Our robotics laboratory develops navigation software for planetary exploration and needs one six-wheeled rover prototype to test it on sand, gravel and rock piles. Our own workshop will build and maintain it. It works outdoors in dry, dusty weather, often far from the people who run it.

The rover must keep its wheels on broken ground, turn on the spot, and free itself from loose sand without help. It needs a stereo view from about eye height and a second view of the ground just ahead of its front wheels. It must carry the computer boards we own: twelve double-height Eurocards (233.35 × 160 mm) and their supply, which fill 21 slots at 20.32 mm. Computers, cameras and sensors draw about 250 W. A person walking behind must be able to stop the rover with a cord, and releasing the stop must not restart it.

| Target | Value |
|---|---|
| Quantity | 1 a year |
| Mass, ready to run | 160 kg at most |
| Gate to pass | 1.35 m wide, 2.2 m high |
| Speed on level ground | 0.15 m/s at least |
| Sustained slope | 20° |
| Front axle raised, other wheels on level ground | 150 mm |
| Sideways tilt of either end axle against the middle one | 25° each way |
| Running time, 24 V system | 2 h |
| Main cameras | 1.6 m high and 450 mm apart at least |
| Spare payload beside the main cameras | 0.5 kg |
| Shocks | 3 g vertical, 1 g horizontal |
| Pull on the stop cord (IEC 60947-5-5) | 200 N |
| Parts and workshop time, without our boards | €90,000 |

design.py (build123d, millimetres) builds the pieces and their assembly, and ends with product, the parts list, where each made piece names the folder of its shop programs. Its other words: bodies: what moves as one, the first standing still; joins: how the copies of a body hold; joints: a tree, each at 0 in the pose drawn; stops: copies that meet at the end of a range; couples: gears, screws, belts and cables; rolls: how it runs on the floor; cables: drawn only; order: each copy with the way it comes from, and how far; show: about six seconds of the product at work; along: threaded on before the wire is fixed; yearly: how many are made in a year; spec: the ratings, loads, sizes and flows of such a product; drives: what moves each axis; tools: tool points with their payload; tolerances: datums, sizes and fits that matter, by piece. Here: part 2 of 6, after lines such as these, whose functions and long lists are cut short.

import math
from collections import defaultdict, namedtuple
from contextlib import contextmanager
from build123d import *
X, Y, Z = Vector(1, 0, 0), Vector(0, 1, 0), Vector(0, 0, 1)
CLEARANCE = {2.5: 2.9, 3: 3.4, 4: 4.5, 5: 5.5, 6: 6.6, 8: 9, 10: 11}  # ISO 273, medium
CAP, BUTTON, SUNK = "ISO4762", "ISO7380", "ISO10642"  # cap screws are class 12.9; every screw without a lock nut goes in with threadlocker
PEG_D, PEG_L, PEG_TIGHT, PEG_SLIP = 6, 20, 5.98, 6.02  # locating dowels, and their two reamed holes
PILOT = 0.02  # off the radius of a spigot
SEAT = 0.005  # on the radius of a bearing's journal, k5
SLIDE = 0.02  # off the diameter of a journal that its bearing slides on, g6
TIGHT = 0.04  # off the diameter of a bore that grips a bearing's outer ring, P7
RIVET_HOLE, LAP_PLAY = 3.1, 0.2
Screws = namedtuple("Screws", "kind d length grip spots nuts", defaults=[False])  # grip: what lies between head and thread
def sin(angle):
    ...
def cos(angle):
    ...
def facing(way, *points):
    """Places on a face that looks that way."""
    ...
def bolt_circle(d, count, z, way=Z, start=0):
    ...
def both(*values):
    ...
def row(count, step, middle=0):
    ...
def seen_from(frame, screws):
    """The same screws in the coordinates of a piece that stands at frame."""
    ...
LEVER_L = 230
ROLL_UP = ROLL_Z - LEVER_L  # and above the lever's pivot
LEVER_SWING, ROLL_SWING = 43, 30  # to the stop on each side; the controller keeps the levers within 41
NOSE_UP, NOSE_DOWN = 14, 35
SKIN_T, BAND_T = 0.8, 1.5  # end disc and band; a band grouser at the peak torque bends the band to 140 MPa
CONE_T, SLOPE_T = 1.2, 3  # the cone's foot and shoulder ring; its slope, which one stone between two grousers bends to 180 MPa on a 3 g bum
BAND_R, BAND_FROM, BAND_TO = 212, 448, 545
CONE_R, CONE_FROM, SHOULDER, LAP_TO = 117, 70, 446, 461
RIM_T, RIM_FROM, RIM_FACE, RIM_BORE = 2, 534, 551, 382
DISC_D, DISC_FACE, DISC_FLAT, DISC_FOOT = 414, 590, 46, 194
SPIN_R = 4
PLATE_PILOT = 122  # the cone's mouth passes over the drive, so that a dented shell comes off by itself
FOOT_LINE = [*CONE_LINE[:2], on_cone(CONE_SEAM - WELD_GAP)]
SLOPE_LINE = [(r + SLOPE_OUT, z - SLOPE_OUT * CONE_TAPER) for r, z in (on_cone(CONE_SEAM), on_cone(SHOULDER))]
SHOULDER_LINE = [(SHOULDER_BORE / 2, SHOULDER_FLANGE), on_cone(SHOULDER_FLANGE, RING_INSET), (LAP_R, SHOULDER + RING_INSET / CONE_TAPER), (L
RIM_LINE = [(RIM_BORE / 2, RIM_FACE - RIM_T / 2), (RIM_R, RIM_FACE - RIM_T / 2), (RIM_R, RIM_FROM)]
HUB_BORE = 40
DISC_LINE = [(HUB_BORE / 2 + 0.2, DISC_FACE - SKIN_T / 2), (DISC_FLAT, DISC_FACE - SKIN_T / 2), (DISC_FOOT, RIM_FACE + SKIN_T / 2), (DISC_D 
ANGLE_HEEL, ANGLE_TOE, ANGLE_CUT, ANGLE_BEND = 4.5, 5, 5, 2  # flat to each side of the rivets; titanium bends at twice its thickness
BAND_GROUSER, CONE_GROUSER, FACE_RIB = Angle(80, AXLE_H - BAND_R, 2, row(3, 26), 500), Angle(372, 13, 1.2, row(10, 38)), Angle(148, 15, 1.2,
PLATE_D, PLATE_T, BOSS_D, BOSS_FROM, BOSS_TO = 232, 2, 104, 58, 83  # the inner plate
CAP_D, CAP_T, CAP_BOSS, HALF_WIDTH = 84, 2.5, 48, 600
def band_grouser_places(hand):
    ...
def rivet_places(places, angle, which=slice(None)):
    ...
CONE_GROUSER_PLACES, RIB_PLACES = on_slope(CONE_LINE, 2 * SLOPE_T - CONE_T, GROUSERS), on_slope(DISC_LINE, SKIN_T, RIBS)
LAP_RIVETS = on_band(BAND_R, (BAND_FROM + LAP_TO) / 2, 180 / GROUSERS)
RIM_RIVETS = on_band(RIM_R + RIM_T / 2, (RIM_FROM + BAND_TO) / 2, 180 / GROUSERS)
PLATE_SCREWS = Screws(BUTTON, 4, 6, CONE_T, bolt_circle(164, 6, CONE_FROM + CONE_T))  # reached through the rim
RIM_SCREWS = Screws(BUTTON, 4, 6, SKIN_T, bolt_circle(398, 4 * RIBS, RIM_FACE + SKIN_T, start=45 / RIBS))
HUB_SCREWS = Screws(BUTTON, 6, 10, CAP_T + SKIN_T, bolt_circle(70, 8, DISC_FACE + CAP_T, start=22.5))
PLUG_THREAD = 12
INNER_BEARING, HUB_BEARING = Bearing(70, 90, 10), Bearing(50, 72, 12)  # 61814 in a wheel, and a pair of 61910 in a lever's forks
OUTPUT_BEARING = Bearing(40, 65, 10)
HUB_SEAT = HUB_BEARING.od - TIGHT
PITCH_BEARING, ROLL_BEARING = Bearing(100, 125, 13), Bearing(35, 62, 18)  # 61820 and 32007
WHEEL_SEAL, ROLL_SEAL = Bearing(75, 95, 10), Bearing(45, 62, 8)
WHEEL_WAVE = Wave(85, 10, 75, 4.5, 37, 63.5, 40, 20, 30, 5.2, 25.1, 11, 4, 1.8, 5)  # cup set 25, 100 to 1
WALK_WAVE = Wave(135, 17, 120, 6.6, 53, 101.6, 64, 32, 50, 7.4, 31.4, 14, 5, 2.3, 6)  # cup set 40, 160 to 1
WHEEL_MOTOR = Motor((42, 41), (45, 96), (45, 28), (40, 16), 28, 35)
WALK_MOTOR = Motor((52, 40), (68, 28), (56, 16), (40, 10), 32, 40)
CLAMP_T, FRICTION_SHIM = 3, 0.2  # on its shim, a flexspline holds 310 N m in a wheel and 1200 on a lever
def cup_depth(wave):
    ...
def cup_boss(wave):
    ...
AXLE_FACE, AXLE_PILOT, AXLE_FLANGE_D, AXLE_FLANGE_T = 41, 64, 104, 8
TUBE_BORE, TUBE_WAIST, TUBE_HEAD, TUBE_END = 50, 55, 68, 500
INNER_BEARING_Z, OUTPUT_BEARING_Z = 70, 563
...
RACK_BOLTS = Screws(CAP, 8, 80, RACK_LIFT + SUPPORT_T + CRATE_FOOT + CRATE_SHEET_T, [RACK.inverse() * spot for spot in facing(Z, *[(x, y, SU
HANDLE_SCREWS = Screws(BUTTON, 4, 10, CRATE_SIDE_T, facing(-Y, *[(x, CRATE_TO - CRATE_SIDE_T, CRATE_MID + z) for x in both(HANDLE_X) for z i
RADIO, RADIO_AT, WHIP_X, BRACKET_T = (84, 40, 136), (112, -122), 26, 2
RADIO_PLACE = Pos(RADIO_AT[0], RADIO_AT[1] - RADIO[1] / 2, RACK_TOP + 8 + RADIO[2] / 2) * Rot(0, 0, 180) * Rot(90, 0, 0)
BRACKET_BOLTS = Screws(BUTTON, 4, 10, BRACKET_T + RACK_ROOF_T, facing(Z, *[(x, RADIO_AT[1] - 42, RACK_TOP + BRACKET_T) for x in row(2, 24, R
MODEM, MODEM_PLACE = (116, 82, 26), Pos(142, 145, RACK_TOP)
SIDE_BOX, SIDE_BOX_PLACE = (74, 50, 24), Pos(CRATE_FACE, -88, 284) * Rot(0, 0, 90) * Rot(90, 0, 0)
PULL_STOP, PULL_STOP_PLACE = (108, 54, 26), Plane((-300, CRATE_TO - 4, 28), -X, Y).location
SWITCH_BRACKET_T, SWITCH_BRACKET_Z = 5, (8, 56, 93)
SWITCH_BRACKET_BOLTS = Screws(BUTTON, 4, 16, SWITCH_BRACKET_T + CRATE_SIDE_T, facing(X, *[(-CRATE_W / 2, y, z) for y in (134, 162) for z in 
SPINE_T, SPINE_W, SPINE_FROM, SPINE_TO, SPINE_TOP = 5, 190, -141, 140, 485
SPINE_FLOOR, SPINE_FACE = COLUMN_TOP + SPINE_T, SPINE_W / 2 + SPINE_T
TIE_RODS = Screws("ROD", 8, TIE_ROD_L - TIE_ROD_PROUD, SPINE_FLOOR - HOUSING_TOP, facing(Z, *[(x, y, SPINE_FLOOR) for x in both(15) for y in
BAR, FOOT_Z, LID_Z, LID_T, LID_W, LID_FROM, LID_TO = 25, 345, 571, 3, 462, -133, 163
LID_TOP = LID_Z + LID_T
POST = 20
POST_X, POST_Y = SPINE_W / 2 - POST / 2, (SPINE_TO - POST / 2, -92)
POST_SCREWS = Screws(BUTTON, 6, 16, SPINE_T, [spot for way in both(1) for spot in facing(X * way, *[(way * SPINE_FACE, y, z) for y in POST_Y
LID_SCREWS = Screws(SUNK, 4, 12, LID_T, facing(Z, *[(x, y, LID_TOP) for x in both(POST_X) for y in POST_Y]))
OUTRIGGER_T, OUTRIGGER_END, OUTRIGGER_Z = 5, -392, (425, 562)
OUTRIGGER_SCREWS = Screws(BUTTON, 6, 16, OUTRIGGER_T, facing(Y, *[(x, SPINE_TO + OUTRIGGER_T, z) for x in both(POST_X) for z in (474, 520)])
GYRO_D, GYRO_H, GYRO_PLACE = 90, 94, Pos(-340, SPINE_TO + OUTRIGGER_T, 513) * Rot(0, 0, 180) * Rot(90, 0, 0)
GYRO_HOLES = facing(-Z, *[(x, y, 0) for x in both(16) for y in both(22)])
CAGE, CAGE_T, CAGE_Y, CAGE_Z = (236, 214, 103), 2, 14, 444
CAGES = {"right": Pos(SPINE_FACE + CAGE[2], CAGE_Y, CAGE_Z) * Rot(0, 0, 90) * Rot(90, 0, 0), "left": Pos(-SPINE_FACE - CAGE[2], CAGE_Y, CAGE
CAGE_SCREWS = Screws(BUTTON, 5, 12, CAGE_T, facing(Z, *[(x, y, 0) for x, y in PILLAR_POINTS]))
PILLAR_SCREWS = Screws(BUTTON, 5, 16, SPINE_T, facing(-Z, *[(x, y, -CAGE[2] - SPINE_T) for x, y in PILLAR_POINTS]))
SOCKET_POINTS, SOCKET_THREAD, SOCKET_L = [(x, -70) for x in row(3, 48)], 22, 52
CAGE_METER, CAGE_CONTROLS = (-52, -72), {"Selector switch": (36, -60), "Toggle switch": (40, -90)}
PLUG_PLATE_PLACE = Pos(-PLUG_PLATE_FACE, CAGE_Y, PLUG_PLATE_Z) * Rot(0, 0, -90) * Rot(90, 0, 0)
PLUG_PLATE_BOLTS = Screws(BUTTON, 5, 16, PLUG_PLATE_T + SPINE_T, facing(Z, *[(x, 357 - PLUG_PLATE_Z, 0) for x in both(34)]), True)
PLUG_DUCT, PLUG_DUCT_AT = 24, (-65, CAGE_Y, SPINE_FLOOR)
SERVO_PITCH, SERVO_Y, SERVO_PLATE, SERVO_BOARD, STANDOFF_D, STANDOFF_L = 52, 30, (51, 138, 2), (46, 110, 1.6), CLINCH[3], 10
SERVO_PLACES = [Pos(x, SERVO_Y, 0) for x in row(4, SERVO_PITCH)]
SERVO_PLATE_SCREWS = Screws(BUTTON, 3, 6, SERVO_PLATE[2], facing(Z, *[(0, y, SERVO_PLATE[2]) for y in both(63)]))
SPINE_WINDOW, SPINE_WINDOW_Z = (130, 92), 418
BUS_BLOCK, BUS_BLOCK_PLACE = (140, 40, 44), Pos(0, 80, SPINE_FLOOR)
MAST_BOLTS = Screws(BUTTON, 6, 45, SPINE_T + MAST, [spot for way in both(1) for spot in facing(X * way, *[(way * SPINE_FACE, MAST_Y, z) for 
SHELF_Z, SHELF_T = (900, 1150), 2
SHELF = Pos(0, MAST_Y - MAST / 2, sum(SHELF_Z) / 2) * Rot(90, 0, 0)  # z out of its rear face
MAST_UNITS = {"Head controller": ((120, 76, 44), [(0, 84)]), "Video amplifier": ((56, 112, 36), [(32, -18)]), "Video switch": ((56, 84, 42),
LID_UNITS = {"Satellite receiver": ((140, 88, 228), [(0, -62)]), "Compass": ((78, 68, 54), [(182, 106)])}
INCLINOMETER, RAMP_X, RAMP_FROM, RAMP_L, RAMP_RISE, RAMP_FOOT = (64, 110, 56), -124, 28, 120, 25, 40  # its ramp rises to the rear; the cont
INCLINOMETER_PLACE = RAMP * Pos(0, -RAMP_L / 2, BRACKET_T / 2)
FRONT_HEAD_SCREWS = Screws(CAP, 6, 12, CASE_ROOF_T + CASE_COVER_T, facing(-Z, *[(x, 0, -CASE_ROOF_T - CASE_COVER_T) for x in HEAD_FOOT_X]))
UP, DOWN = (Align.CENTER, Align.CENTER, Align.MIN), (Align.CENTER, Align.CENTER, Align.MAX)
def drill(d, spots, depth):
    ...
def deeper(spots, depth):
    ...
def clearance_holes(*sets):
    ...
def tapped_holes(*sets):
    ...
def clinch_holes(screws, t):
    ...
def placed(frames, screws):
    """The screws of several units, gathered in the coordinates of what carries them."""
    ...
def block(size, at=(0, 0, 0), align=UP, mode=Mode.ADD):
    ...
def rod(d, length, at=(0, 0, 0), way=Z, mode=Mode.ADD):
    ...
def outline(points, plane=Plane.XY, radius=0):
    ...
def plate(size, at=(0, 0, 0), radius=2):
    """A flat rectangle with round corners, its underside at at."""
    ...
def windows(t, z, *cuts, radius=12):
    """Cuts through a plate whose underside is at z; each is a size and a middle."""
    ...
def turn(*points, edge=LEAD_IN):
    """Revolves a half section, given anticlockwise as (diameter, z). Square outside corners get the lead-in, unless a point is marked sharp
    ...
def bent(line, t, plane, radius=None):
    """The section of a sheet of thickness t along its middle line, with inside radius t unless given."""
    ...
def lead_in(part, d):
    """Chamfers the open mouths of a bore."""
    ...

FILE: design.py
# ================================================================ wheel shell


def make_band(hand):
    """Rolled from a strip and butt-welded. hand: the way its grousers slant, 0 for straight."""
    rivets = [spot.position for spot in deeper(rivet_places(band_grouser_places(hand), BAND_GROUSER), BAND_GROUSER.t + BAND_T / 2) + LAP_RIVETS + RIM_RIVETS]
    with BuildPart() as band:
        turn((2 * (BAND_R - BAND_T), BAND_FROM, 0), (2 * BAND_R, BAND_FROM, 0), (2 * BAND_R, BAND_TO, 0), (2 * (BAND_R - BAND_T), BAND_TO, 0))
        drill(RIVET_HOLE, [Plane(p, z_dir=(p.X, p.Y, 0)).offset(1).location for p in rivets], 6)
    return band.part


def make_straight_band():
    return make_band(0)


def make_right_hand_band():
    return make_band(1)


def make_left_hand_band():
    return make_band(-1)


def make_wheel_cone():
    """A sector of sheet, rolled, and butt-welded between two grousers."""
    with BuildPart() as cone:
        revolve(bent(SLOPE_LINE, SLOPE_T, Plane.XZ), axis=Axis.Z)
        drill(RIVET_HOLE, rivet_places(CONE_GROUSER_PLACES, CONE_GROUSER), 5)
    return cone.part


def make_cone_foot():
    """The shallow dish at the cone's small end, which is screwed to the inner plate."""
    with BuildPart() as foot:
        revolve(bent(FOOT_LINE, CONE_T, Plane.XZ, SPIN_R), axis=Axis.Z)
        clearance_holes(PLATE_SCREWS)
    return foot.part


def make_shoulder_ring():
    """Keeps the cone's large end round, and carries the band."""
    with BuildPart() as ring:
        revolve(bent(SHOULDER_LINE, CONE_T, Plane.XZ, SPIN_R), axis=Axis.Z)
        drill(RIVET_HOLE, LAP_RIVETS, 5)
    return ring.part


def make_rim_ring():
    with BuildPart() as rim:
        revolve(bent(RIM_LINE, RIM_T, Plane.XZ, SPIN_R), axis=Axis.Z)
        drill(RIVET_HOLE, RIM_RIVETS, 5)
        clinch_holes(RIM_SCREWS, RIM_T)
    return rim.part


def make_end_disc():
    with BuildPart() as disc:
        revolve(bent(DISC_LINE, SKIN_T, Plane.XZ, SPIN_R), axis=Axis.Z)
        drill(RIVET_HOLE, rivet_places(RIB_PLACES, FACE_RIB), 5)
        clearance_holes(RIM_SCREWS, HUB_SCREWS)
    return disc.part


def make_angle(angle):
    """A foot with its rivets along x, and a blade with clipped corners."""
    t, blade = angle.t, ANGLE_HEEL + (ANGLE_BEND + 0.5) * angle.t
    with BuildPart() as grouser:
        extrude(bent([(-ANGLE_TOE, t / 2), (blade, t / 2), (blade, angle.height)], t, Plane.YZ, ANGLE_BEND * t), amount=angle.length / 2, both=True)
        chamfer(grouser.edges().filter_by(Axis.Y).group_by(Axis.Z)[-1], ANGLE_CUT)
        if angle.crown:
            rod(2 * angle.crown, 4 * blade, (0, -2 * blade, angle.height - angle.crown), Y, Mode.INTERSECT)
        drill(RIVET_HOLE, rivet_places([Location()], angle), t)
    return grouser.part


def make_band_grouser():
    return make_angle(BAND_GROUSER)


def make_cone_grouser():
    return make_angle(CONE_GROUSER)


def make_face_rib():
    return make_angle(FACE_RIB)


def make_inner_plate():
    """Closes the cone's small end, and holds its bearing and seal, each against a shoulder."""
    face, shoulder = CONE_FROM - PLATE_T, INNER_BEARING_Z + INNER_BEARING.width
    seat, step = INNER_BEARING.od - TIGHT, BOSS_FROM + WHEEL_SEAL.width
    with BuildPart() as inner:
        turn((WHEEL_SEAL.od, BOSS_FROM), (BOSS_D, BOSS_FROM), (BOSS_D + 18, face), (PLATE_D, face), (PLATE_D, CONE_FROM), (PLATE_PILOT, CONE_FROM), (PLATE_PILOT, CONE_FROM + 2), (BOSS_D, CONE_FROM + 2),
             (BOSS_D, BOSS_TO), (85, BOSS_TO), (85, shoulder), (seat, shoulder), (seat, step), (WHEEL_SEAL.od, step))
        clinch_holes(PLATE_SCREWS, PLATE_T)
    return inner.part


def make_hub_cap():
    top, foot, spigot = DISC_FACE + CAP_T, DISC_FACE - 4, HUB_BORE - 2 * PILOT
    with BuildPart() as cap:
        turn((30, foot), (spigot, foot), (spigot, DISC_FACE), (CAP_D, DISC_FACE), (CAP_D, top), (CAP_BOSS, top), (CAP_BOSS, HALF_WIDTH - 5), (CAP_BOSS - 10, HALF_WIDTH - 2), (PLUG_THREAD, HALF_WIDTH - 2, 0),
             (PLUG_THREAD, DISC_FACE + 3, 0), (30, DISC_FACE + 3))
        clearance_holes(HUB_SCREWS)
    return cap.part


# ================================================================ wheel drive


def make_axle_tube():
    """Fixed to the axle housing; the wheel's bearing and its spacer sit between the seal's journal and a DIN 471 circlip, and the motor lies in its outer end."""
    flange, seat, pilot = AXLE_FACE + AXLE_FLANGE_T, INNER_BEARING.bore + 2 * SEAT, AXLE_PILOT - 2 * PILOT
    clip = TUBE_CLIP_Z
    with BuildPart() as tube:
        turn((TUBE_BORE, AXLE_FACE - 4, 0), (pilot, AXLE_FACE - 4), (pilot, AXLE_FACE), (AXLE_FLANGE_D, AXLE_FACE), (AXLE_FLANGE_D, flange), (WHEEL_SEAL.bore, flange), (WHEEL_SEAL.bore, INNER_BEARING_Z),
             (seat, INNER_BEARING_Z), (seat, clip, 0), (67, clip), (67, clip + 2.65), (seat, clip + 2.65, 0), (seat, clip + 8), (TUBE_WAIST, clip + 22),
             (TUBE_WAIST, TUBE_END - 36), (TUBE_HEAD - 2 * PILOT, TUBE_END - 20), (TUBE_HEAD - 2 * PILOT, TUBE_END), (TUBE_BORE, TUBE_END, 0))
        clearance_holes(AXLE_SCREWS)
        tapped_holes(TUBE_SCREWS)
        drill(LEAD_HOLE, [LEAD_HOLE_PLACE], 8)  # for the battery's lead
    return tube.part


def make_bearing_spacer():
    bore, face = INNER_BEARING.bore + 0.1, INNER_BEARING_Z + INNER_BEARING.width
    with BuildPart() as spacer:
        turn((bore, face), (76, face), (76, TUBE_CLIP_Z), (bore, TUBE_CLIP_Z), edge=0.3)
    return spacer.part


def make_motor_flange():
    spigot = WHEEL_WAVE.od - 2 * PILOT
    with BuildPart() as flange:
        turn((WHEEL_MOTOR.pilot, TUBE_END), (TUBE_HEAD, TUBE_END), (TUBE_HEAD, FLANGE_FROM), (FLANGE_D, FLANGE_FROM), (FLANGE_D, FLANGE_TO), (spigot, FLANGE_TO), (spigot, FLANGE_FACE), (WHEEL_MOTOR.pilot, FLANGE_FACE))
        clearance_holes(TUBE_SCREWS, GEARHEAD_SCREWS)
        tapped_holes(GEAR_CASE_SCREWS)
    return flange.part


def make_gear_case():
    """Holds the circular spline and, in an H7 seat against a shoulder, the output bearing."""
    seat, od, shoulder = WHEEL_GEAR.position.Z, OUTPUT_BEARING.od, OUTPUT_BEARING_Z
    with BuildPart() as case:
        turn((WHEEL_WAVE.od, FLANGE_TO), (FLANGE_D, FLANGE_TO), (FLANGE_D, FLANGE_TO + GEAR_CASE_FOOT), (GEAR_CASE_D, FLANGE_TO + GEAR_CASE_FOOT), (GEAR_CASE_D, seat + 14), (GEAR_CASE_NOSE, seat + 20),
             (GEAR_CASE_NOSE, GEAR_CASE_END), (od, GEAR_CASE_END), (od, shoulder), (60, shoulder), (60, shoulder - 4), (66, shoulder - 4), (66, seat), (WHEEL_WAVE.od, seat))
        clearance_holes(GEAR_CASE_SCREWS)
        tapped_holes(placed([WHEEL_GEAR], SPLINE_SCREWS), BEARING_CAP_SCREWS)
    return case.part


def make_bearing_cap():
    """Its spigot is faced to suit, so that it nips the output bearing's split ring by 0.05; its bore is a gap seal round the hub."""
    bore, spigot, ring, top = HUB_SHOULDER + 0.6, OUTPUT_BEARING.od - 0.1, OUTPUT_BEARING_Z + OUTPUT_BEARING.width, GEAR_CASE_END + BEARING_CAP_T
    with BuildPart() as cap:
        turn((bore, GEAR_CASE_END), (57, GEAR_CASE_END), (57, ring), (spigot, ring), (spigot, GEAR_CASE_END), (GEAR_CASE_NOSE, GEAR_CASE_END), (GEAR_CASE_NOSE, top), (bore, top), edge=0.3)
        clearance_holes(BEARING_CAP_SCREWS)
    return cap.part


def make_drive_hub():
    """From the flexspline to the end disc; a KM 8 nut clamps the output bearing against its shoulder."""
    face, thread, seat, shoulder = DISC_FACE - SKIN_T, OUTPUT_BEARING.bore, OUTPUT_BEARING_Z, OUTPUT_BEARING_Z + OUTPUT_BEARING.width
    spigot, end, journal = WHEEL_WAVE.bore - 2 * PILOT, HUB_END + FRICTION_SHIM, OUTPUT_BEARING.bore + 2 * SEAT
    with BuildPart() as hub:
        turn((14, HUB_END - 4, 0), (spigot, HUB_END - 4), (spigot, end), (thread, end), (thread, seat - HUB_RELIEF, 0), (37.7, seat - HUB_RELIEF), (37.7, seat), (journal, seat, 0), (journal, shoulder),
             (HUB_SHOULDER, shoulder), (HUB_SHOULDER, face - 7), (CAP_D, face - 7), (CAP_D, face), (HUB_BORE, face), (HUB_BORE, face - 4), (32, face - 4), (32, HUB_END + 14), (14, HUB_END + 14, 0))
        tapped_holes(HUB_SCREWS, placed([WHEEL_GEAR], WHEEL_CUP_SCREWS))
    return hub.part


def make_clamp_ring(wave, screws):
    with BuildPart() as ring:
        rod(wave.boss + 1, CLAMP_T, (0, 0, cup_boss(wave) - cup_depth(wave)))
        Hole(wave.bore / 2 - 2)
        clearance_holes(screws)
    return ring.part


def make_small_clamp_ring():
    return make_clamp_ring(WHEEL_WAVE, WHEEL_CUP_SCREWS)


def make_large_clamp_ring():
    return make_clamp_ring(WALK_WAVE, WALK_CUP_SCREWS)

def make_battery_cradle():
    """A tray that hangs on the gear case's three lower screws, and comes out with both blocks once the end disc is off."""
    shelf, back, lip = BATTERY_DROP + BATTERY[1] + CRADLE_T / 2, BATTERY_END + CRADLE_T / 2, BATTERY_START - CRADLE_T / 2 - 0.5
    with BuildPart() as cradle:
        extrude(bent([(16, back), (shelf, back), (shelf, lip), (shelf - CRADLE_LIP, lip)], CRADLE_T, Plane.XZ), amount=CRADLE_W / 2, both=True)
        rod(GEAR_CASE_D + 1, CRADLE_T, (0, 0, BATTERY_END), mode=Mode.SUBTRACT)
        for y in both(1):
            extrude(outline([(15, y * 56), (112, y * (CRADLE_W / 2 + 1)), (15, y * (CRADLE_W / 2 + 1))][::y], Plane.XY.offset(BATTERY_END)), amount=CRADLE_T, dir=Z, mode=Mode.SUBTRACT)
        with BuildSketch(Plane((shelf, 0, BATTERY_MID), Z, X)):
            with Locations(*[(0, y) for y in both(BATTERY[2] / 2)]):
                RectangleRounded(105, 60, 12)
        extrude(amount=CRADLE_T, both=True, mode=Mode.SUBTRACT)
        clearance_holes(CRADLE_SCREWS, BATTERY_BOLTS)
    return cradle.part


def make_battery_clamp():
    with BuildPart() as clamp:
        with BuildSketch(Plane((BATTERY_DROP, 0, BATTERY_MID), Z, -X)):
            RectangleRounded(25, CRADLE_W, 5)
        extrude(amount=CRADLE_T)
        clearance_holes(BATTERY_BOLTS)
    return clamp.part


# ================================================================ middle axle and half-frames


def make_axle_housing():
    """Between the middle wheels: a lug behind for the fixed cheeks, two horns in front for the pitch stop."""
    def flank(r, angle, side):
        return r * cos(angle) - side * STOP_D / 2 * sin(angle), r * sin(angle) + side * STOP_D / 2 * cos(angle)

    up, down = STOP_AT + NOSE_UP, STOP_AT - NOSE_DOWN
    with BuildPart() as housing:
        with BuildSketch(Plane.YZ) as side:
            Polygon((-136, -2), (-100, -26), (-30, -58), (96, -66), flank(118, down, -1), flank(60, down, -1), flank(60, up, 1), flank(118, up, 1), *HOUSING_HORN, (-52, HOUSING_TOP), (-136, 42), align=None)
            fillet(side.vertices().sort_by_distance(HOUSING_HORN[1])[0], 11)
            with BuildSketch(mode=Mode.PRIVATE) as sector:
                Circle(TRACK_R + 7)
                Polygon((0, 0), (130, -110), (130, 140), align=None, mode=Mode.INTERSECT)
            add(sector.sketch)
            fillet([v for v in side.vertices() if abs(math.hypot(v.X, v.Y) - TRACK_R - 7) < 0.01], 11)
            Circle(HOUSING_BORE / 2, mode=Mode.SUBTRACT)
            with Locations(*HOUSING_WINDOWS):
                Circle(14, mode=Mode.SUBTRACT)
        extrude(amount=HOUSING_W / 2, both=True)
        lead_in(housing, HOUSING_BORE)
        drill(HOUSING_DUCT, facing(Z, (0, 0, HOUSING_TOP)), HOUSING_TOP - 20)
        drill(PEG_TIGHT, facing(Z, *[(0, y, HOUSING_TOP) for y in COLUMN_PEG_Y]), PEG_L - COLLAR_FLOOR + 4)
        clearance_holes(placed([REAR], LUG_BOLTS))
        tapped_holes(placed(SIDES.values(), JOURNAL_SCREWS), TIE_RODS)
    return housing.part


def make_pitch_journal():
    """Clamped between housing and axle tube."""
    face, seat, spigot = HOUSING_W / 2, PITCH_BEARING.bore + 2 * SEAT, HOUSING_BORE - 2 * PILOT
    with BuildPart() as journal:
        turn((AXLE_PILOT, face - 4), (spigot, face - 4), (spigot, face), (106, face), (106, face + CHEEK_RELIEF), (seat, face + CHEEK_RELIEF), (seat, AXLE_FACE), (AXLE_PILOT, AXLE_FACE))
        clearance_holes(JOURNAL_SCREWS)
    return journal.part


def ledge_plane():
    """On a cheek's outer face: x along the underside of its top flange, y up into the flange."""
    start, end = (Vector(CHEEK_FACE, *point) for point in CHEEK_TOP)
    plane = Plane(start, end - start, X)
    return plane.shift_origin(start - plane.y_dir * LEDGE_T)


def ribbed_cheek(root, eye=False):
    """A rim and ribs round three pockets and three windows, under a flange that stands out along the top edge."""
    with BuildSketch(Plane.YZ.offset(HOUSING_W / 2)) as side:
        Polygon(*(root + CHEEK_TIP)[::-1], align=None)
        if eye:
            Circle(EYE_R)
        fillet([v for v in side.vertices() if v.X > 30], 9)
    extrude(side.sketch, amount=CHEEK_T + LEDGE_OUT, dir=X)
    with Locations(ledge_plane()):
        Box(1000, 500, LEDGE_OUT, align=(Align.CENTER, Align.MAX, Align.MIN), mode=Mode.SUBTRACT)
    for bays, floor in ((CHEEK_POCKETS, WEB_FACE), (CHEEK_WINDOWS, HOUSING_W / 2)):
        for bay in bays:
            extrude(outline(bay[::-1], Plane.YZ.offset(floor), POCKET_R), amount=CHEEK_T, dir=X, mode=Mode.SUBTRACT)


def make_fixed_cheek(side):
    """Drawn ahead of the axle; it is turned round with the rear half-frame, which changes its side."""
    with BuildPart() as cheek:
        ribbed_cheek([(110, -24), (EYE_R + 6, -24)])
        clearance_holes(BEAM_BOLTS, LUG_BOLTS)
        if side == "right":
            mirror(about=Plane.YZ, mode=Mode.REPLACE)
    return cheek.part


def make_right_fixed_cheek():
    return make_fixed_cheek("right")


def make_left_fixed_cheek():
    return make_fixed_cheek("left")


def make_pitch_cheek(side):
    """Turns about the middle axle; its inner face is relieved where it passes the housing."""
    inner = HOUSING_W / 2
    with BuildPart() as cheek:
        ribbed_cheek([(20, -60), (20, 30)], eye=True)
        block((CHEEK_RELIEF, 2 * CHEEK_RELIEF_END, 400), (inner + CHEEK_RELIEF / 2, 0, 0), Align.CENTER, Mode.SUBTRACT)
        rod(PITCH_BEARING.od - 6, CHEEK_T, (inner, 0, 0), X, Mode.SUBTRACT)
        rod(PITCH_BEARING.od - TIGHT, AXLE_FACE - inner, (inner, 0, 0), X, Mode.SUBTRACT)
        lead_in(cheek, PITCH_BEARING.od - TIGHT)
        clearance_holes(BEAM_BOLTS, PITCH_STOP_BOLT)
        if side == "left":
            mirror(about=Plane.YZ, mode=Mode.REPLACE)
            drill(6, WIPER, CHEEK_T)  # M6, for the potentiometer's wiper
    return cheek.part


def make_right_pitch_cheek():
    return make_pitch_cheek("right")


def make_left_pitch_cheek():
    return make_pitch_cheek("left")


def make_beam():
    with BuildPart() as beam:
        with BuildSketch(Plane.XZ):
            RectangleRounded(BEAM_W, BEAM_H, BEAM_T + 1)
            RectangleRounded(BEAM_W - 2 * BEAM_T, BEAM_H - 2 * BEAM_T, 1, mode=Mode.SUBTRACT)
        extrude(amount=-BEAM_L - BEAM_H)
        split(bisect_by=Plane((0, BEAM_L, 0), z_dir=(0, cos(BEAM_RISE), -sin(BEAM_RISE))), keep=Keep.BOTTOM)
        clearance_holes(seen_from(BEAM, BEAM_BOLTS))
    return beam.part


def make_beam_root():
    """Fills the beam's lower end, so that the bolts don't crush it."""
    with BuildPart() as root:
        with BuildSketch(Plane.XZ):
            Rectangle(ROOT_W, ROOT_H)
        extrude(amount=-2 * ROOT_L)
        split(bisect_by=Plane((0, ROOT_L, 0), z_dir=(0, cos(ROOT_BEVEL), sin(ROOT_BEVEL))), keep=Keep.BOTTOM)
        drill(CLEARANCE[BEAM_BOLTS.d + 2], seen_from(BEAM, BEAM_BOLTS).spots, BEAM_BOLTS.grip)
    return root.part


def make_beam_flange():
    with BuildPart() as flange:
        plate((PIN_FLANGE_D, 108, BEAM_FLANGE_T), (0, 2, -BEAM_FLANGE_T), 8)
        Hole(15)  # takes the roll pin's spigot
        clearance_holes(PIN_SCREWS)
    return flange.part


def make_column_collar():
    """A ringed neck on the axle housing, which flares into the collar."""
    floor, (ring, low, high) = HOUSING_TOP + COLLAR_FLOOR, NECK_RING
    with BuildPart() as collar:
        turn((HOUSING_DUCT, HOUSING_TOP), (NECK_D, HOUSING_TOP), (NECK_D, low), (ring, low), (ring, high), (COLLAR_D, COLLAR_FROM), (COLLAR_D, COLLAR_TOP),
             (COLUMN_D, COLLAR_TOP), (COLUMN_D, COLLAR_SEAT), (COLLAR_BORE, COLLAR_SEAT), (COLLAR_BORE, floor), (HOUSING_DUCT, floor))
        clearance_holes(TIE_RODS)
        drill(PEG_SLIP, facing(Z, *[(0, y, floor) for y in COLUMN_PEG_Y]), COLLAR_FLOOR)
    return collar.part


def make_column():
    """A short waist, a sleeve, and the wide head under the spine."""
    top, waist, (low, high) = COLUMN_TOP - COLUMN_CAP_T, COLUMN_D - 2 * PILOT, COLUMN_FLARE
    sleeve, head = COLUMN_SLEEVE - 2 * COLUMN_WALL, COLUMN_HEAD - 2 * COLUMN_WALL
    with BuildPart() as column:
        turn((COLUMN_BORE, COLLAR_SEAT, 0), (waist, COLLAR_SEAT), (waist, COLUMN_STEP), (COLUMN_SLEEVE, COLUMN_STEP), (COLUMN_SLEEVE, low), (COLUMN_HEAD, high), (COLUMN_HEAD, top),
             (head, top), (head, high + 4), (sleeve, low + 4), (sleeve, COLUMN_STEP + 8), (COLUMN_BORE, COLUMN_STEP + 8))
    return column.part


def make_column_cap():
    """Backs the spine's floor under the tie rods' nuts."""
    seat, spigot = COLUMN_TOP - COLUMN_CAP_T, COLUMN_HEAD - 2 * COLUMN_WALL - 0.2
    with BuildPart() as cap:
        turn((HOUSING_DUCT, seat - COLUMN_CAP_SPIGOT), (spigot, seat - COLUMN_CAP_SPIGOT), (spigot, seat), (COLUMN_HEAD, seat), (COLUMN_HEAD, COLUMN_TOP), (HOUSING_DUCT, COLUMN_TOP))
        clearance_holes(TIE_RODS)
        drill(PEG_TIGHT, facing(Z, *[(0, y, COLUMN_TOP) for y in COLUMN_PEG_Y]), PEG_L)
    return cap.part


# ================================================================ end module


def make_roll_pin():
    """Carries the roll block on two tapered roller bearings, set by a GUK 7 lock nut (M35 x 1.5).
    The pin stands still under its load, so both cones slide on."""
    journal, waist, (near, far) = ROLL_BEARING.bore - SLIDE, ROLL_BEARING.bore - 1, ROLL_BEARING_Z
    past, nut = near + ROLL_BEARING.width, far + ROLL_BEARING.width
    with BuildPart() as pin:
        turn((24, -5, 0), (29.8, -5), (29.8, 0), (PIN_FLANGE_D, 0), (PIN_FLANGE_D, PIN_FLANGE_T), (ROLL_SEAL.bore, PIN_FLANGE_T), (ROLL_SEAL.bore, near), (journal, near),
             (journal, past + 1), (waist, past + 4), (waist, far - 5), (journal, far - 2), (journal, nut - 5, 0), (32.5, nut - 5), (32.5, nut - 1), (journal, nut - 1, 0), (journal, PIN_L), (0, PIN_L), (0, 135), (24, 135))
        tapped_holes(PIN_SCREWS)
        drill(DOWEL_HOLE, DOWEL_SPOTS, PIN_FLANGE_T)
        drill(DRIVER_HOLE, [ROLL_POT * DRIVER_SPOT], 9)
    return pin.part


def make_roll_block():
    start, (near, far), seat = BLOCK_FROM - PIN_FACE, ROLL_BEARING_Z, ROLL_BEARING.od - TIGHT
    fork = placed([Location(), Pos(0, 0, 2 * ROLL_UP) * Rot(0, 180, 0)], FORK_SCREWS)
    with BuildPart() as housing:
        block((BLOCK_W, BLOCK_H, ROLL_COVER_Z - start), (0, 0, start))
        Hole(BLOCK_BORE / 2, ROLL_COVER_Z)
        rod(seat, near + ROLL_BEARING.width, mode=Mode.SUBTRACT)
        rod(seat, ROLL_COVER_Z - far, (0, 0, far), mode=Mode.SUBTRACT)
        lead_in(housing, seat)
        with BuildSketch(Plane.XY.offset(start)):
            for way in both(1):
                with BuildSketch(mode=Mode.PRIVATE) as swept:
                    Polygon((0, 0), *[(way * x * sin(ROLL_SWING), way * BLOCK_H * cos(ROLL_SWING)) for x in (BLOCK_H, -BLOCK_H)], align=None)
                    Circle(NOTCH_R, mode=Mode.SUBTRACT)
                    offset(amount=DOWEL_D / 2)
                add(swept.sketch)
        extrude(amount=NOTCH_DEPTH, mode=Mode.SUBTRACT)
        tapped_holes(seen_from(ROLL, fork), seen_from(ROLL, SUPPORT_SCREWS), seen_from(ROLL, placed([LEAD_CLAMP_PLACE], LEAD_CLAMP_SCREWS)), ROLL_COVER_SCREWS)
        for way in both(1):
            drill(PEG_SLIP, [ROLL.inverse() * spot for spot in facing(X * way, *[(way * BLOCK_W / 2, *at) for at in FORK_PEGS])], PEG_L / 2 + 4)
    return housing.part


def make_roll_cover():
    with BuildPart() as cover:
        plate((BLOCK_W - 6, BLOCK_H - 8, ROLL_COVER_T), (0, 0, ROLL_COVER_Z), 5)
        clearance_holes(ROLL_COVER_SCREWS, placed([ROLL_POT], POT_SCREWS))
        drill(SENSOR_HOLE, [ROLL_POT * SENSOR_LEAD], ROLL_COVER_T)
    return cover.part


def make_fork_plate():
    """One on each side of the roll block; its eye holds a bearing of the lever's shaft."""
    low = ROLL_UP - BLOCK_H / 2
    with BuildPart() as fork:
        with BuildSketch(Plane.YZ.offset(BLOCK_W / 2)) as side:
            Polygon((BLOCK_FROM, low), (-105, low), (-40, -56), (0, 0), (-20, 60), (-60, BLOCK_TOP), (BLOCK_FROM, BLOCK_TOP), align=None)
            Circle(DRUM_D / 2)
            fillet([v for v in side.vertices() if v.X > BLOCK_FROM], 12)
            Circle(HUB_SEAT / 2, mode=Mode.SUBTRACT)
        extrude(amount=FORK_T)
        lead_in(fork, HUB_SEAT)
        clearance_holes(FORK_SCREWS)
        tapped_holes(placed([REAR * DRUM], DRUM_SCREWS), placed([JUNCTIONS[1]], JUNCTION_SCREWS))
        drill(PEG_TIGHT, facing(X, *[(FORK_FACE, *at) for at in FORK_PEGS]), FORK_T)
        drill(DOWEL_HOLE, facing(X, *[(FORK_FACE, *at) for at in LEVER_STOPS]), FORK_T)
    return fork.part


def make_lever_head():
    """The lever's upper hub: keyed to its shaft (DIN 6885), with the horn for its stops."""
    def horn(way, r):
        angle = LEVER_STOP_AT - LEVER_SWING
        return way * (r * sin(angle) - DOWEL_D / 2 * cos(angle)), r * cos(angle) + DOWEL_D / 2 * sin(angle)

    with BuildPart() as head:
        with BuildSketch(Plane.YZ) as side:
            Circle(LEVER_HEAD_R)
            Polygon(horn(1, 20), horn(1, HORN_R), horn(-1, HORN_R), horn(-1, 20), align=None)
            fillet([v for v in side.vertices() if 20 < v.Y < LEVER_HEAD_R], 9)
            Circle(LEVER_BORE / 2, mode=Mode.SUBTRACT)
        extrude(amount=AXLE_FACE, both=True)
        lead_in(head, LEVER_BORE)
        block((2 * AXLE_FACE, KEYWAY_TO, KEY[0]), align=(Align.CENTER, Align.MIN, Align.CENTER), mode=Mode.SUBTRACT)
    return head.part


def make_lever_arm():
    """A round tube, coped at each end to the hub that it is welded to."""
    with BuildPart() as arm:
        rod(ARM_D, LEVER_L, way=-Z)
        rod(ARM_D - 2 * ARM_WALL, LEVER_L, way=-Z, mode=Mode.SUBTRACT)
        for d, z in ((2 * LEVER_HEAD_R, 0), (AXLE_FLANGE_D, -LEVER_L)):
            rod(d, 2 * AXLE_FACE, (-AXLE_FACE, 0, z), X, Mode.SUBTRACT)
    return arm.part


def make_lever_foot():
    """The lever's lower hub, in the right wheel's frame; an axle tube is flanged to each face."""
    with BuildPart() as foot:
        seat = AXLE_FACE - FOOT_SEAT
        turn((AXLE_PILOT, -AXLE_FACE), (AXLE_FLANGE_D, -AXLE_FACE), (AXLE_FLANGE_D, AXLE_FACE), (AXLE_PILOT, AXLE_FACE),
             (AXLE_PILOT, seat), (FOOT_BORE, seat), (FOOT_BORE, -seat), (AXLE_PILOT, -seat))
        drill(LEVER_DUCT, facing(-Y, (0, -AXLE_FLANGE_D / 2, 0)), 30)  # the wheels' leads leave here
        drill(ARM_VENT, facing(-X, (-AXLE_FLANGE_D / 2, 0, 0)), 30)  # vents the arm while it is welded
        tapped_holes(placed([Location(), Rot(180, 0, 0)], AXLE_SCREWS))
    return foot.part


def make_junction_box():
    """Holds the sockets for an axle's two wheels and its lever, and a fuse for each battery lead."""
    wall = JUNCTION[2] - JUNCTION_ROOM[2]
    with BuildPart() as junction:
        plate(JUNCTION, radius=4)
        windows(JUNCTION_ROOM[2], 0, (JUNCTION_ROOM[:2], (0, 0)), radius=3.5)
        drill(SOCKET_THREAD + 0.3, JUNCTION_SOCKETS, wall)
        drill(FUSE_THREAD + 0.3, JUNCTION_FUSES, wall)
        drill(TRUNK_HOLE, TRUNK_SPOTS, (JUNCTION[0] - JUNCTION_ROOM[0]) / 2)
        drill(SENSOR_HOLE, JUNCTION_BUSHES, (JUNCTION[1] - JUNCTION_ROOM[1]) / 2)
        clearance_holes(JUNCTION_SCREWS)
    return junction.part


def make_lever_shaft():
    """From the flexspline through the lever to the potentiometer."""
    journal, end, spigot = HUB_BEARING.bore + 2 * SEAT, PIVOT_BEARING_END, WALK_WAVE.bore - 2 * PILOT
    head = SHAFT_HEAD - FRICTION_SHIM
    with BuildPart() as shaft:
        turn((0, SHAFT_TAIL), (journal, SHAFT_TAIL), (journal, -end - 2.15, 0), (47, -end - 2.15), (47, -end), (journal, -end, 0), (journal, end), (55, end), (55, end + 2), (WALK_WAVE.boss, end + 2), (WALK_WAVE.boss, head),
             (spigot, head), (spigot, SHAFT_HEAD + 6), (25, SHAFT_HEAD + 6, 0), (25, -36), (0, -36))
        drill(DRIVER_HOLE, [LEVER_POT * DRIVER_SPOT], 9)
        with BuildSketch(KEY_SEAT):
            SlotOverall(KEY[2], KEY[0])
        extrude(amount=KEY[1], mode=Mode.SUBTRACT)
        tapped_holes(placed([WALK_GEAR], WALK_CUP_SCREWS))
    return shaft.part


def make_drum_housing():
    spigot = HUB_SEAT - 2 * PILOT
    with BuildPart() as drum:
        turn((66, PIVOT_BEARING_END), (spigot, PIVOT_BEARING_END), (spigot, FORK_FACE), (DRUM_D, FORK_FACE), (DRUM_D, SPLINE_SEAT + 5), (WALK_WAVE.od, SPLINE_SEAT + 5), (WALK_WAVE.od, SPLINE_SEAT),
             (106, SPLINE_SEAT), (106, FORK_FACE + 6), (66, FORK_FACE + 6))
        clearance_holes(DRUM_SCREWS)
    return drum.part


def make_motor_plate():
    top, floor = SPLINE_SEAT + WALK_WAVE.width, MOTOR_PLATE_FACE - MOTOR_PLATE_T
    with BuildPart() as cover:
        turn((WALK_MOTOR.pilot, floor), (106, floor), (106, top), (WALK_WAVE.od, top), (WALK_WAVE.od, top - 5), (DRUM_D, top - 5), (DRUM_D, MOTOR_PLATE_FACE - 4), (DRUM_D - 8, MOTOR_PLATE_FACE), (WALK_MOTOR.pilot, MOTOR_PLATE_FACE))
        clearance_holes(DRUM_SCREWS, WALK_MOTOR_SCREWS)
        tapped_holes(CAN_SCREWS)
    return cover.part


def make_motor_can():
    bore, face = CAN_BORE, MOTOR_PLATE_FACE
    with BuildPart() as can:
        turn((bore, face), (CAN_FLANGE, face), (CAN_FLANGE, face + 4), (CAN_D + 2, face + 4), (CAN_D + 2, face + 44), (CAN_D - 4, face + 44), (CAN_D - 4, CAN_END - 7), (CAN_D - 20, CAN_END), (0, CAN_END),
             (0, CAN_END - 7), (bore, CAN_END - 7))
        clearance_holes(CAN_SCREWS)
        with Locations(CAN_NOTCH_PLACE):
            Box(CAN_FLANGE, *CAN_NOTCH, align=(Align.MIN, Align.CENTER, Align.MIN), mode=Mode.SUBTRACT)
    return can.part


def make_drum_cover():
    spigot, floor = HUB_SEAT - 2 * PILOT, DRUM_COVER_END + ROLL_COVER_T
    with BuildPart() as cover:
        turn((0, DRUM_COVER_END), (DRUM_D - 8, DRUM_COVER_END), (DRUM_D, DRUM_COVER_END + 4), (DRUM_D, -FORK_FACE), (spigot, -FORK_FACE), (spigot, -PIVOT_BEARING_END), (66, -PIVOT_BEARING_END), (66, floor), (0, floor))
        drill(20, bolt_circle(96, 12, -FORK_FACE, start=15), 22)  # to save weight
        clearance_holes(DRUM_COVER_SCREWS, placed([LEVER_POT], POT_SCREWS))
        drill(SENSOR_HOLE, [LEVER_POT * SENSOR_LEAD], ROLL_COVER_T)
    return cover.part


def make_support_plate():
    start, end = SUPPORT_Y[0] - 18, SUPPORT_Y[1] + 18
    half = [(SUPPORT_W / 2, start), (SUPPORT_W / 2, start + 36), (55, start + 66), (55, end - 66), (SUPPORT_W / 2, end - 36), (SUPPORT_W / 2, end)]
    with BuildPart() as support:
        extrude(outline(half + [(-x, y) for x, y in half[::-1]], Plane.XY.offset(BLOCK_TOP), 10), amount=SUPPORT_T)
        windows(SUPPORT_T, BLOCK_TOP, ((18, 26), (0, -60)), radius=8)  # the roll sensor's lead comes up here
        clearance_holes(SUPPORT_SCREWS, placed([CASE], CASE_BOLTS))
    return support.part


def make_spacer(length):
    with BuildPart() as spacer:
        turn((CLEARANCE[8], 0, 0), (SPACER_D, 0), (SPACER_D, length), (CLEARANCE[8], length, 0))
    return spacer.part


def make_case_spacer():
    return make_spacer(CASE_LIFT)


def make_rack_spacer():
    return make_spacer(RACK_LIFT)

# ================================================================ front case


def box_screws(units, wall, frame=Location(), d=4):
    """The screws of all bought boxes that stand on one wall."""
    return [placed([frame * Pos(*at) for at in points], unit_screws(size, wall, d)) for size, points in units.values()]


POWER_SCREWS = box_screws(POWER_UNITS, CASE_FLOOR, Pos(0, 0, CASE_FLOOR))
BOXED_SCREWS = box_screws(BOXED, PANEL_T, Pos(0, 0, PANEL_T), 3)
INLET_SCREWS = placed([INLET_PLACE], unit_screws(INLET, CASE_SIDE_T))


def make_case_base():
    with BuildPart() as base:
        plate((*CASE_ROOF, CASE_BASE_T))
        windows(CASE_BASE_T, 0, ((124, 150), (0, 5)), *[((124, 290), (x, 75)) for x in both(172)])
        clearance_holes(CASE_BOLTS, CASE_BASE_SCREWS, EARTH_STUDS["base"], *POWER_SCREWS)
    return base.part


def make_case_roof():
    with BuildPart() as roof:
        plate((*CASE_ROOF, CASE_ROOF_T), (0, 0, CASE_TOP))
        clearance_holes(CASE_ROOF_SCREWS, EARTH_STUDS["roof"], placed([FRONT_HEAD], FRONT_HEAD_SCREWS))
    return roof.part


def case_cover(face, way):
    x, z = (CASE_W - CASE_COVER_T) / 2, face + way * CASE_COVER_T / 2
    extrude(bent([(-x, face + way * CASE_SKIRT), (-x, z), (x, z), (x, face + way * CASE_SKIRT)], CASE_COVER_T, Plane.XZ), amount=CASE_L / 2 - CASE_FRAME_T - 0.3, both=True)


def make_lower_cover():
    with BuildPart() as cover:
        case_cover(CASE_BASE_T, 1)
        clearance_holes(CASE_BOLTS, EARTH_STUDS["base"], *POWER_SCREWS)
    return cover.part


def make_upper_cover():
    with BuildPart() as cover:
        case_cover(CASE_TOP, -1)
        clearance_holes(EARTH_STUDS["roof"], placed([FRONT_HEAD], FRONT_HEAD_SCREWS))
    return cover.part


def case_side_section():
    """The catalogue case's side profile, on the right, as (x, z): a ribbed band, a long grip recess, and two ports for the frames' screws."""
    low, high, deep = CASE_RECESS
    foot, head, wall, skin = CASE_FLOOR, CASE_TOP - CASE_COVER_T, CASE_SIDE_T, CASE_COVER_T + 0.3
    lower, upper = CASE_BASE_T + CASE_SKIRT + 0.5, CASE_TOP - CASE_SKIRT - 0.5
    ribs = [p for z in row(7, 8, (lower + low) / 2) for p in ((0, z - 1.5), (0.8, z - 0.7), (0.8, z + 0.7), (0, z + 1.5))]
    outer = [(skin + 2, foot), (skin, foot + 2), (skin, lower), (0, lower), *ribs, (0, low - 2), (deep, low), (deep, high), (0, high + 2), (0, upper), (skin, upper), (skin, head - 2), (skin + 2, head)]
    port = lambda z: [(skin + wall, z + 5), (CASE_PORT + 5, z + 5), (CASE_PORT + 5, z - 5), (skin + wall, z - 5)]
    inner = [(14, head), (14, head - wall), (skin + wall, head - wall), *port(CASE_MID + CASE_PORT_Z), (skin + wall, high + 5), (deep + wall, high + wall), (deep + wall, low - wall), (skin + wall, low - 5),
             *port(CASE_MID - CASE_PORT_Z), (skin + wall, foot + wall), (14, foot + wall), (14, foot)]
    return [(CASE_W / 2 - depth, z) for depth, z in outer + inner]


def make_case_side(way):
    with BuildPart() as side:
        extrude(outline([(way * x, z) for x, z in case_side_section()][::way], Plane.XZ), amount=CASE_L / 2 - CASE_FRAME_T, both=True)
        tapped_holes(CASE_SIDE_SCREWS)
        if way < 0:
            clearance_holes(INLET_SCREWS, EARTH_STUDS["side"])
            drill(INLET_HOLE, [INLET_PLACE], CASE_SIDE_T)
    return side.part


def make_right_case_side():
    return make_case_side(1)


def make_left_case_side():
    return make_case_side(-1)


def make_case_frame():
    """Front and rear of the catalogue case, rebated for four units of 19-inch panels."""
    with BuildPart() as frame:
        block((CASE_W, CASE_FRAME_T, CASE_H), (0, FRAME_Y, CASE_BASE_T))
        with BuildSketch(Plane(PANEL)):
            RectangleRounded(PANEL_W + 8, 4 * RACK_U + 4, 6)
        extrude(amount=CASE_FRAME_T, mode=Mode.SUBTRACT)
        with BuildSketch(Plane(PANEL)):
            RectangleRounded(PANEL_OPENING, 4 * RACK_U, 6)
        extrude(amount=-CASE_FRAME_T, mode=Mode.SUBTRACT)
        clearance_holes(CASE_SIDE_SCREWS)
        tapped_holes(CASE_BASE_SCREWS, CASE_ROOF_SCREWS, placed([PANEL], SWITCH_PANEL_SCREWS), placed([PANEL], CHARGER_SCREWS))
    return frame.part


def make_switch_panel():
    with BuildPart() as panel:
        plate((PANEL_W, 2 * RACK_U - 0.8, PANEL_T), (0, RACK_U, 0))
        for d, points in BUSHED.values():
            drill(d + 0.3, facing(Z, *[(x, y, PANEL_T) for x, y in points]), PANEL_T)
        drill(PANEL_HOLE, facing(Z, *[(x, y, PANEL_T) for x, y in PANEL_LEADS]), PANEL_T)
        clearance_holes(SWITCH_PANEL_SCREWS, *BOXED_SCREWS)
    return panel.part


BACK_PANEL_SCREWS = panel_screws([CHARGER_Y[0] + CHARGER_HOLES[0], RACK_U + 38.1])


def make_back_panel():
    with BuildPart() as panel:
        plate((PANEL_W, 4 * RACK_U - 0.8, PANEL_T))
        drill(GLAND_HOLE, facing(Z, *[(x, y, PANEL_T) for x, y in CASE_GLANDS]), PANEL_T)
        clearance_holes(BACK_PANEL_SCREWS, seen_from(REAR * PANEL, EARTH_STUDS["back"]))
    return panel.part


# ================================================================ computer rack

RADIO_SCREWS = placed([RADIO_PLACE], unit_screws((RADIO[0], RADIO[2]), BRACKET_T))
MODEM_SCREWS = placed([MODEM_PLACE], unit_screws(MODEM, RACK_ROOF_T))
SIDE_BOX_SCREWS = placed([SIDE_BOX_PLACE], unit_screws(SIDE_BOX, CRATE_SIDE_T))
PULL_STOP_SCREWS = placed([PULL_STOP_PLACE], unit_screws(PULL_STOP, SWITCH_BRACKET_T))


def make_rack_base():
    with BuildPart() as base:
        plate((*RACK_PLATE, RACK_PLATE_T), radius=10)
        windows(RACK_PLATE_T, 0, ((116, 310), (0, 5)), *[((86, 310), (x, 5)) for x in both(148)])
        clearance_holes(RACK_BOLTS)
    return base.part


def make_rack_roof():
    with BuildPart() as roof:
        plate((*RACK_PLATE, RACK_ROOF_T), (0, 0, RACK_TOP - RACK_ROOF_T), 10)
        clearance_holes(BRACKET_BOLTS, MODEM_SCREWS)
    return roof.part


def make_rack_mat():
    """Lies under the crate and on it; cut away round the vents, sleeves and screw heads."""
    heads = {(spot.position.X, spot.position.Y) for screws in (SHEET_SCREWS, BRACKET_BOLTS, MODEM_SCREWS, RACK_BOLTS) for spot in screws.spots}
    with BuildPart() as mat:
        plate((RACK_PLATE[0] - 2, RACK_PLATE[1] - 2, MAT_T), radius=10)
        drill(MAT_SLEEVE + 0.5, facing(Z, *[(x, y, MAT_T) for x, y in sorted(heads)]), MAT_T)
        windows(MAT_T, 0, *FLOOR_VENTS)
    return mat.part


def make_crate_sheet():
    with BuildPart() as sheet:
        plate((CRATE_W - 1, CRATE_TO - CRATE_FROM - 10, CRATE_SHEET_T), (0, (CRATE_FROM + CRATE_TO) / 2 - 5, CRATE_FOOT))
        windows(CRATE_SHEET_T, CRATE_FOOT, *[((116, 140), (x, -74)) for x in row(3, 136)], *FLOOR_VENTS)
        clearance_holes(SHEET_SCREWS, RACK_BOLTS)
    return sheet.part


def make_crate_side(way):
    x, ear = way * (CRATE_FACE - CRATE_SIDE_T / 2), CRATE_TO - CRATE_SIDE_T / 2
    with BuildPart() as side:
        extrude(bent([(x, CRATE_FROM), (x, ear), (way * PANEL_W / 2, ear)], CRATE_SIDE_T, Plane.XY.offset(CRATE_MID)), amount=CRATE_H / 2, both=True)
        clearance_holes(RAIL_SCREWS, FAN_WALL_SCREWS, HANDLE_SCREWS, SIDE_BOX_SCREWS, SWITCH_BRACKET_BOLTS)
        drill(SIDE_HOLE, facing(X * way, *[(way * CRATE_FACE, y, CRATE_MID + z) for y in SIDE_HOLE_Y for z in both(RAIL_Z + 11)]), CRATE_SIDE_T)
        if way < 0:
            drill(SIDE_HOLE, facing(-X, *[(-CRATE_FACE, *at) for at in SIDE_SPARES]), CRATE_SIDE_T)
    return side.part


def make_left_crate_side():
    return make_crate_side(1)


def make_right_crate_side():
    return make_crate_side(-1)


def make_crate_rail(y, screws, vents=()):
    """As the lower rail at y; an upper one is turned over."""
    with BuildPart() as rail:
        block((CRATE_W, RAIL_T, RAIL_H), (0, y, CRATE_MID - RAIL_Z), Align.CENTER)
        tapped_holes(RAIL_SCREWS, SHEET_SCREWS, screws)
        drill(GUIDE_HOLE, facing(Z, *[(x, y, RAIL_EDGE) for x in both(*GUIDE_X)]), GUIDE_PEG_L + 2)
        for x in vents:
            rod(RAIL_VENT, RAIL_T, (x, y - RAIL_T / 2, CRATE_MID - RAIL_Z - 4), Y, Mode.SUBTRACT)
    return rail.part


def make_card_rail():
    return make_crate_rail(RAIL_Y[0], CARD_SCREWS._replace(spots=facing(Y, *[(x, CARD_FACE + CARD_PANEL_T, CRATE_MID - CARD_SCREW_Z) for x in row(21, SLOT)])))


def make_backplane_rail():
    return make_crate_rail(RAIL_Y[1], BACKPLANE_SCREWS)


def make_vented_rail():
    return make_crate_rail(RAIL_Y[1], BACKPLANE_SCREWS, RAIL_VENT_X)


def wall_panel(low, high):
    x, y = (CRATE_W - FAN_WALL_T) / 2, CRATE_FROM + FAN_WALL_T / 2
    extrude(bent([(-x, y + FAN_WALL_LIP), (-x, y), (x, y), (x, y + FAN_WALL_LIP)], FAN_WALL_T, Plane.XY.offset(low)), amount=high - low, dir=Z)
    clearance_holes(FAN_WALL_SCREWS, SEAM_SCREWS)


def make_fan_wall():
    grille = [(u, v) for k, v in enumerate(row(15, 7)) for u in row(13 + k % 2, GRILLE_PITCH) if min(abs(u), abs(v)) < GRILLE_CORNER]
    with BuildPart() as wall:
        wall_panel(WALL_SEAM + WALL_GAP / 2, CRATE_TOP - CRATE_SHEET_T - 0.3)
        drill(GRILLE_HOLE, facing(-Y, *[(x + u, CRATE_FROM, FAN_Z + v) for x in FAN_X for u, v in grille]), FAN_WALL_T)
        with BuildSketch(Plane((RIBBON_SLOT[0], CRATE_FROM, RIBBON_SLOT[1]), X, Y)):
            SlotOverall(60, 12)
        extrude(amount=FAN_WALL_T, mode=Mode.SUBTRACT)
        drill(WALL_HOLE, facing(-Y, *[(x, CRATE_FROM, z) for x, z in WALL_HOLES]), FAN_WALL_T)
        clearance_holes(FAN_SCREWS)
    return wall.part


def lower_panel(way):
    """What lies on that side of the lower seam."""
    wall_panel(CRATE_FOOT + CRATE_SHEET_T + 0.3, WALL_SEAM - WALL_GAP / 2)
    split(bisect_by=Plane((LOWER_SEAM + way * LOWER_GAP / 2, 0, 0), z_dir=X * way))


def make_blank_wall():
    with BuildPart() as wall:
        lower_panel(1)
    return wall.part


def make_inlet_wall():
    with BuildPart() as wall:
        lower_panel(-1)
        drill(GLAND_HOLE, facing(-Y, *[(x, CRATE_FROM, z) for x, z in RACK_INLETS]), FAN_WALL_T)
    return wall.part


def make_seam_bar():
    with BuildPart() as bar:
        block(SEAM_BAR, (0, CRATE_FROM + FAN_WALL_T + SEAM_BAR[1] / 2, WALL_SEAM), Align.CENTER)
        tapped_holes(SEAM_SCREWS)
    return bar.part


def make_switch_bracket():
    t, (end, y, z), (foot, notch, top) = SWITCH_BRACKET_T, PULL_STOP_PLACE.position, SWITCH_BRACKET_Z
    x, tip = -CRATE_FACE - t / 2, end - PULL_STOP[0] / 2
    with BuildPart() as bracket:
        extrude(bent([(x, 124), (x, y - t / 2), (tip, y - t / 2)], t, Plane.XY.offset(foot), 1.5 * t), amount=top - foot, dir=Z)
        block((PANEL_W + 4, 2 * y + 10, notch), (0, 0, notch), DOWN, Mode.SUBTRACT)  # clear of the crate's screws
        extrude(outline([(tip, z + 16), (-PANEL_W / 2, top), (tip, top)], Plane.XZ.offset(-y)), amount=t, dir=-Y, mode=Mode.SUBTRACT)
        clearance_holes(SWITCH_BRACKET_BOLTS, PULL_STOP_SCREWS)
    return bracket.part


def make_radio_bracket():
    y, z = RADIO_PLACE.position.Y - BRACKET_T / 2, RACK_TOP + BRACKET_T / 2
    with BuildPart() as bracket:
        extrude(bent([(y - 32, z), (y, z), (y, z + RADIO[2] + 8)], BRACKET_T, Plane.YZ.offset(RADIO_AT[0])), amount=RADIO[0] / 2 + 2, both=True)
        clearance_holes(BRACKET_BOLTS, RADIO_SCREWS)
    return bracket.part


# ================================================================ middle box and mast

LID_UNIT_SCREWS = box_screws(LID_UNITS, LID_T, Pos(0, 0, LID_TOP))
MAST_UNIT_SCREWS = box_screws(MAST_UNITS, SHELF_T, SHELF)
GYRO_SCREWS = placed([GYRO_PLACE], Screws(BUTTON, 4, 12, OUTRIGGER_T, deeper(GYRO_HOLES, -OUTRIGGER_T)))
BUS_BLOCK_SCREWS = placed([BUS_BLOCK_PLACE], unit_screws(BUS_BLOCK, SPINE_T))
INCLINOMETER_SCREWS = placed([INCLINOMETER_PLACE], unit_screws(INCLINOMETER, BRACKET_T))
CAGE_METER_SCREWS = placed([Pos(*CAGE_METER)], unit_screws(BOXED["Panel meter"][0], CAGE_T, 3))
CAGE_METER_LEAD = facing(-Z, (*CAGE_METER, -CAGE_T))[0]


def make_spine():
    """A channel on the column: the card cages hang outside it, posts and mast stand inside."""
    x, z = (SPINE_W + SPINE_T) / 2, COLUMN_TOP + SPINE_T / 2
    with BuildPart() as spine:
        extrude(bent([(-x, SPINE_TOP), (-x, z), (x, z), (x, SPINE_TOP)], SPINE_T, Plane.XZ.offset(-SPINE_TO), 8), amount=SPINE_TO - SPINE_FROM, dir=-Y)
        drill(HOUSING_DUCT + 4, facing(Z, (0, 0, SPINE_FLOOR)), SPINE_T)
        drill(PEG_SLIP, facing(Z, *[(0, y, SPINE_FLOOR) for y in COLUMN_PEG_Y]), SPINE_T)
        with BuildSketch(Plane.YZ):
            with Locations((CAGE_Y, SPINE_WINDOW_Z)):
                RectangleRounded(*SPINE_WINDOW, 15)
        extrude(amount=SPINE_FACE, both=True, mode=Mode.SUBTRACT)
        drill(PLUG_DUCT, facing(Z, PLUG_DUCT_AT), SPINE_T)
        clearance_holes(TIE_RODS, POST_SCREWS, MAST_BOLTS, BUS_BLOCK_SCREWS, placed(CAGES.values(), PILLAR_SCREWS), placed([PLUG_PLATE_PLACE], PLUG_PLATE_BOLTS))
    return spine.part


def post(y):
    block((POST, POST, LID_Z - FOOT_Z), (POST_X, y, FOOT_Z))
    tapped_holes(POST_SCREWS, LID_SCREWS)


def make_front_post():
    with BuildPart() as bar:
        post(POST_Y[0])
        drill(OUTRIGGER_SCREWS.d, deeper(OUTRIGGER_SCREWS.spots, OUTRIGGER_T), POST)  # tapped through, so that it serves both sides
    return bar.part


def make_rear_post():
    with BuildPart() as bar:
        post(POST_Y[1])
    return bar.part


def make_outrigger():
    low, high = OUTRIGGER_Z
    with BuildPart() as arm:
        extrude(outline([(OUTRIGGER_END, low), (SPINE_FACE, low), (SPINE_FACE, high), (OUTRIGGER_END, high)], Plane.XZ.offset(-SPINE_TO), 3), amount=OUTRIGGER_T, dir=Y)
        clearance_holes(OUTRIGGER_SCREWS, GYRO_SCREWS)
    return arm.part


def tray(w, h, deep):
    """Folded from one blank, with the outside of its floor on z = 0."""
    for plane, span, length in ((Plane.XZ, w, h), (Plane.YZ, h, w)):
        half = (span - CAGE_T) / 2
        extrude(bent([(-half, -deep), (-half, -CAGE_T / 2), (half, -CAGE_T / 2), (half, -deep)], CAGE_T, plane), amount=length / 2 - 2 * CAGE_T, both=True)


def card_cage():
    """A tray with its floor outward, and a window for four servo cards. It stands on its pillars, clear of the spine's screws."""
    tray(CAGE[0], CAGE[1], CAGE[2] - 4)
    windows(CAGE_T, -CAGE_T, ((4 * SERVO_PITCH - 3, SERVO_BOARD[1] + 3), (0, SERVO_Y)), radius=1)
    clearance_holes(CAGE_SCREWS)
    clinch_holes(placed(SERVO_PLACES, SERVO_PLATE_SCREWS), CAGE_T)


def make_right_card_cage():
    with BuildPart() as cage:
        card_cage()
        drill(SOCKET_THREAD + 0.3, facing(Z, *[(x, y, 0) for x, y in SOCKET_POINTS]), CAGE_T)
    return cage.part
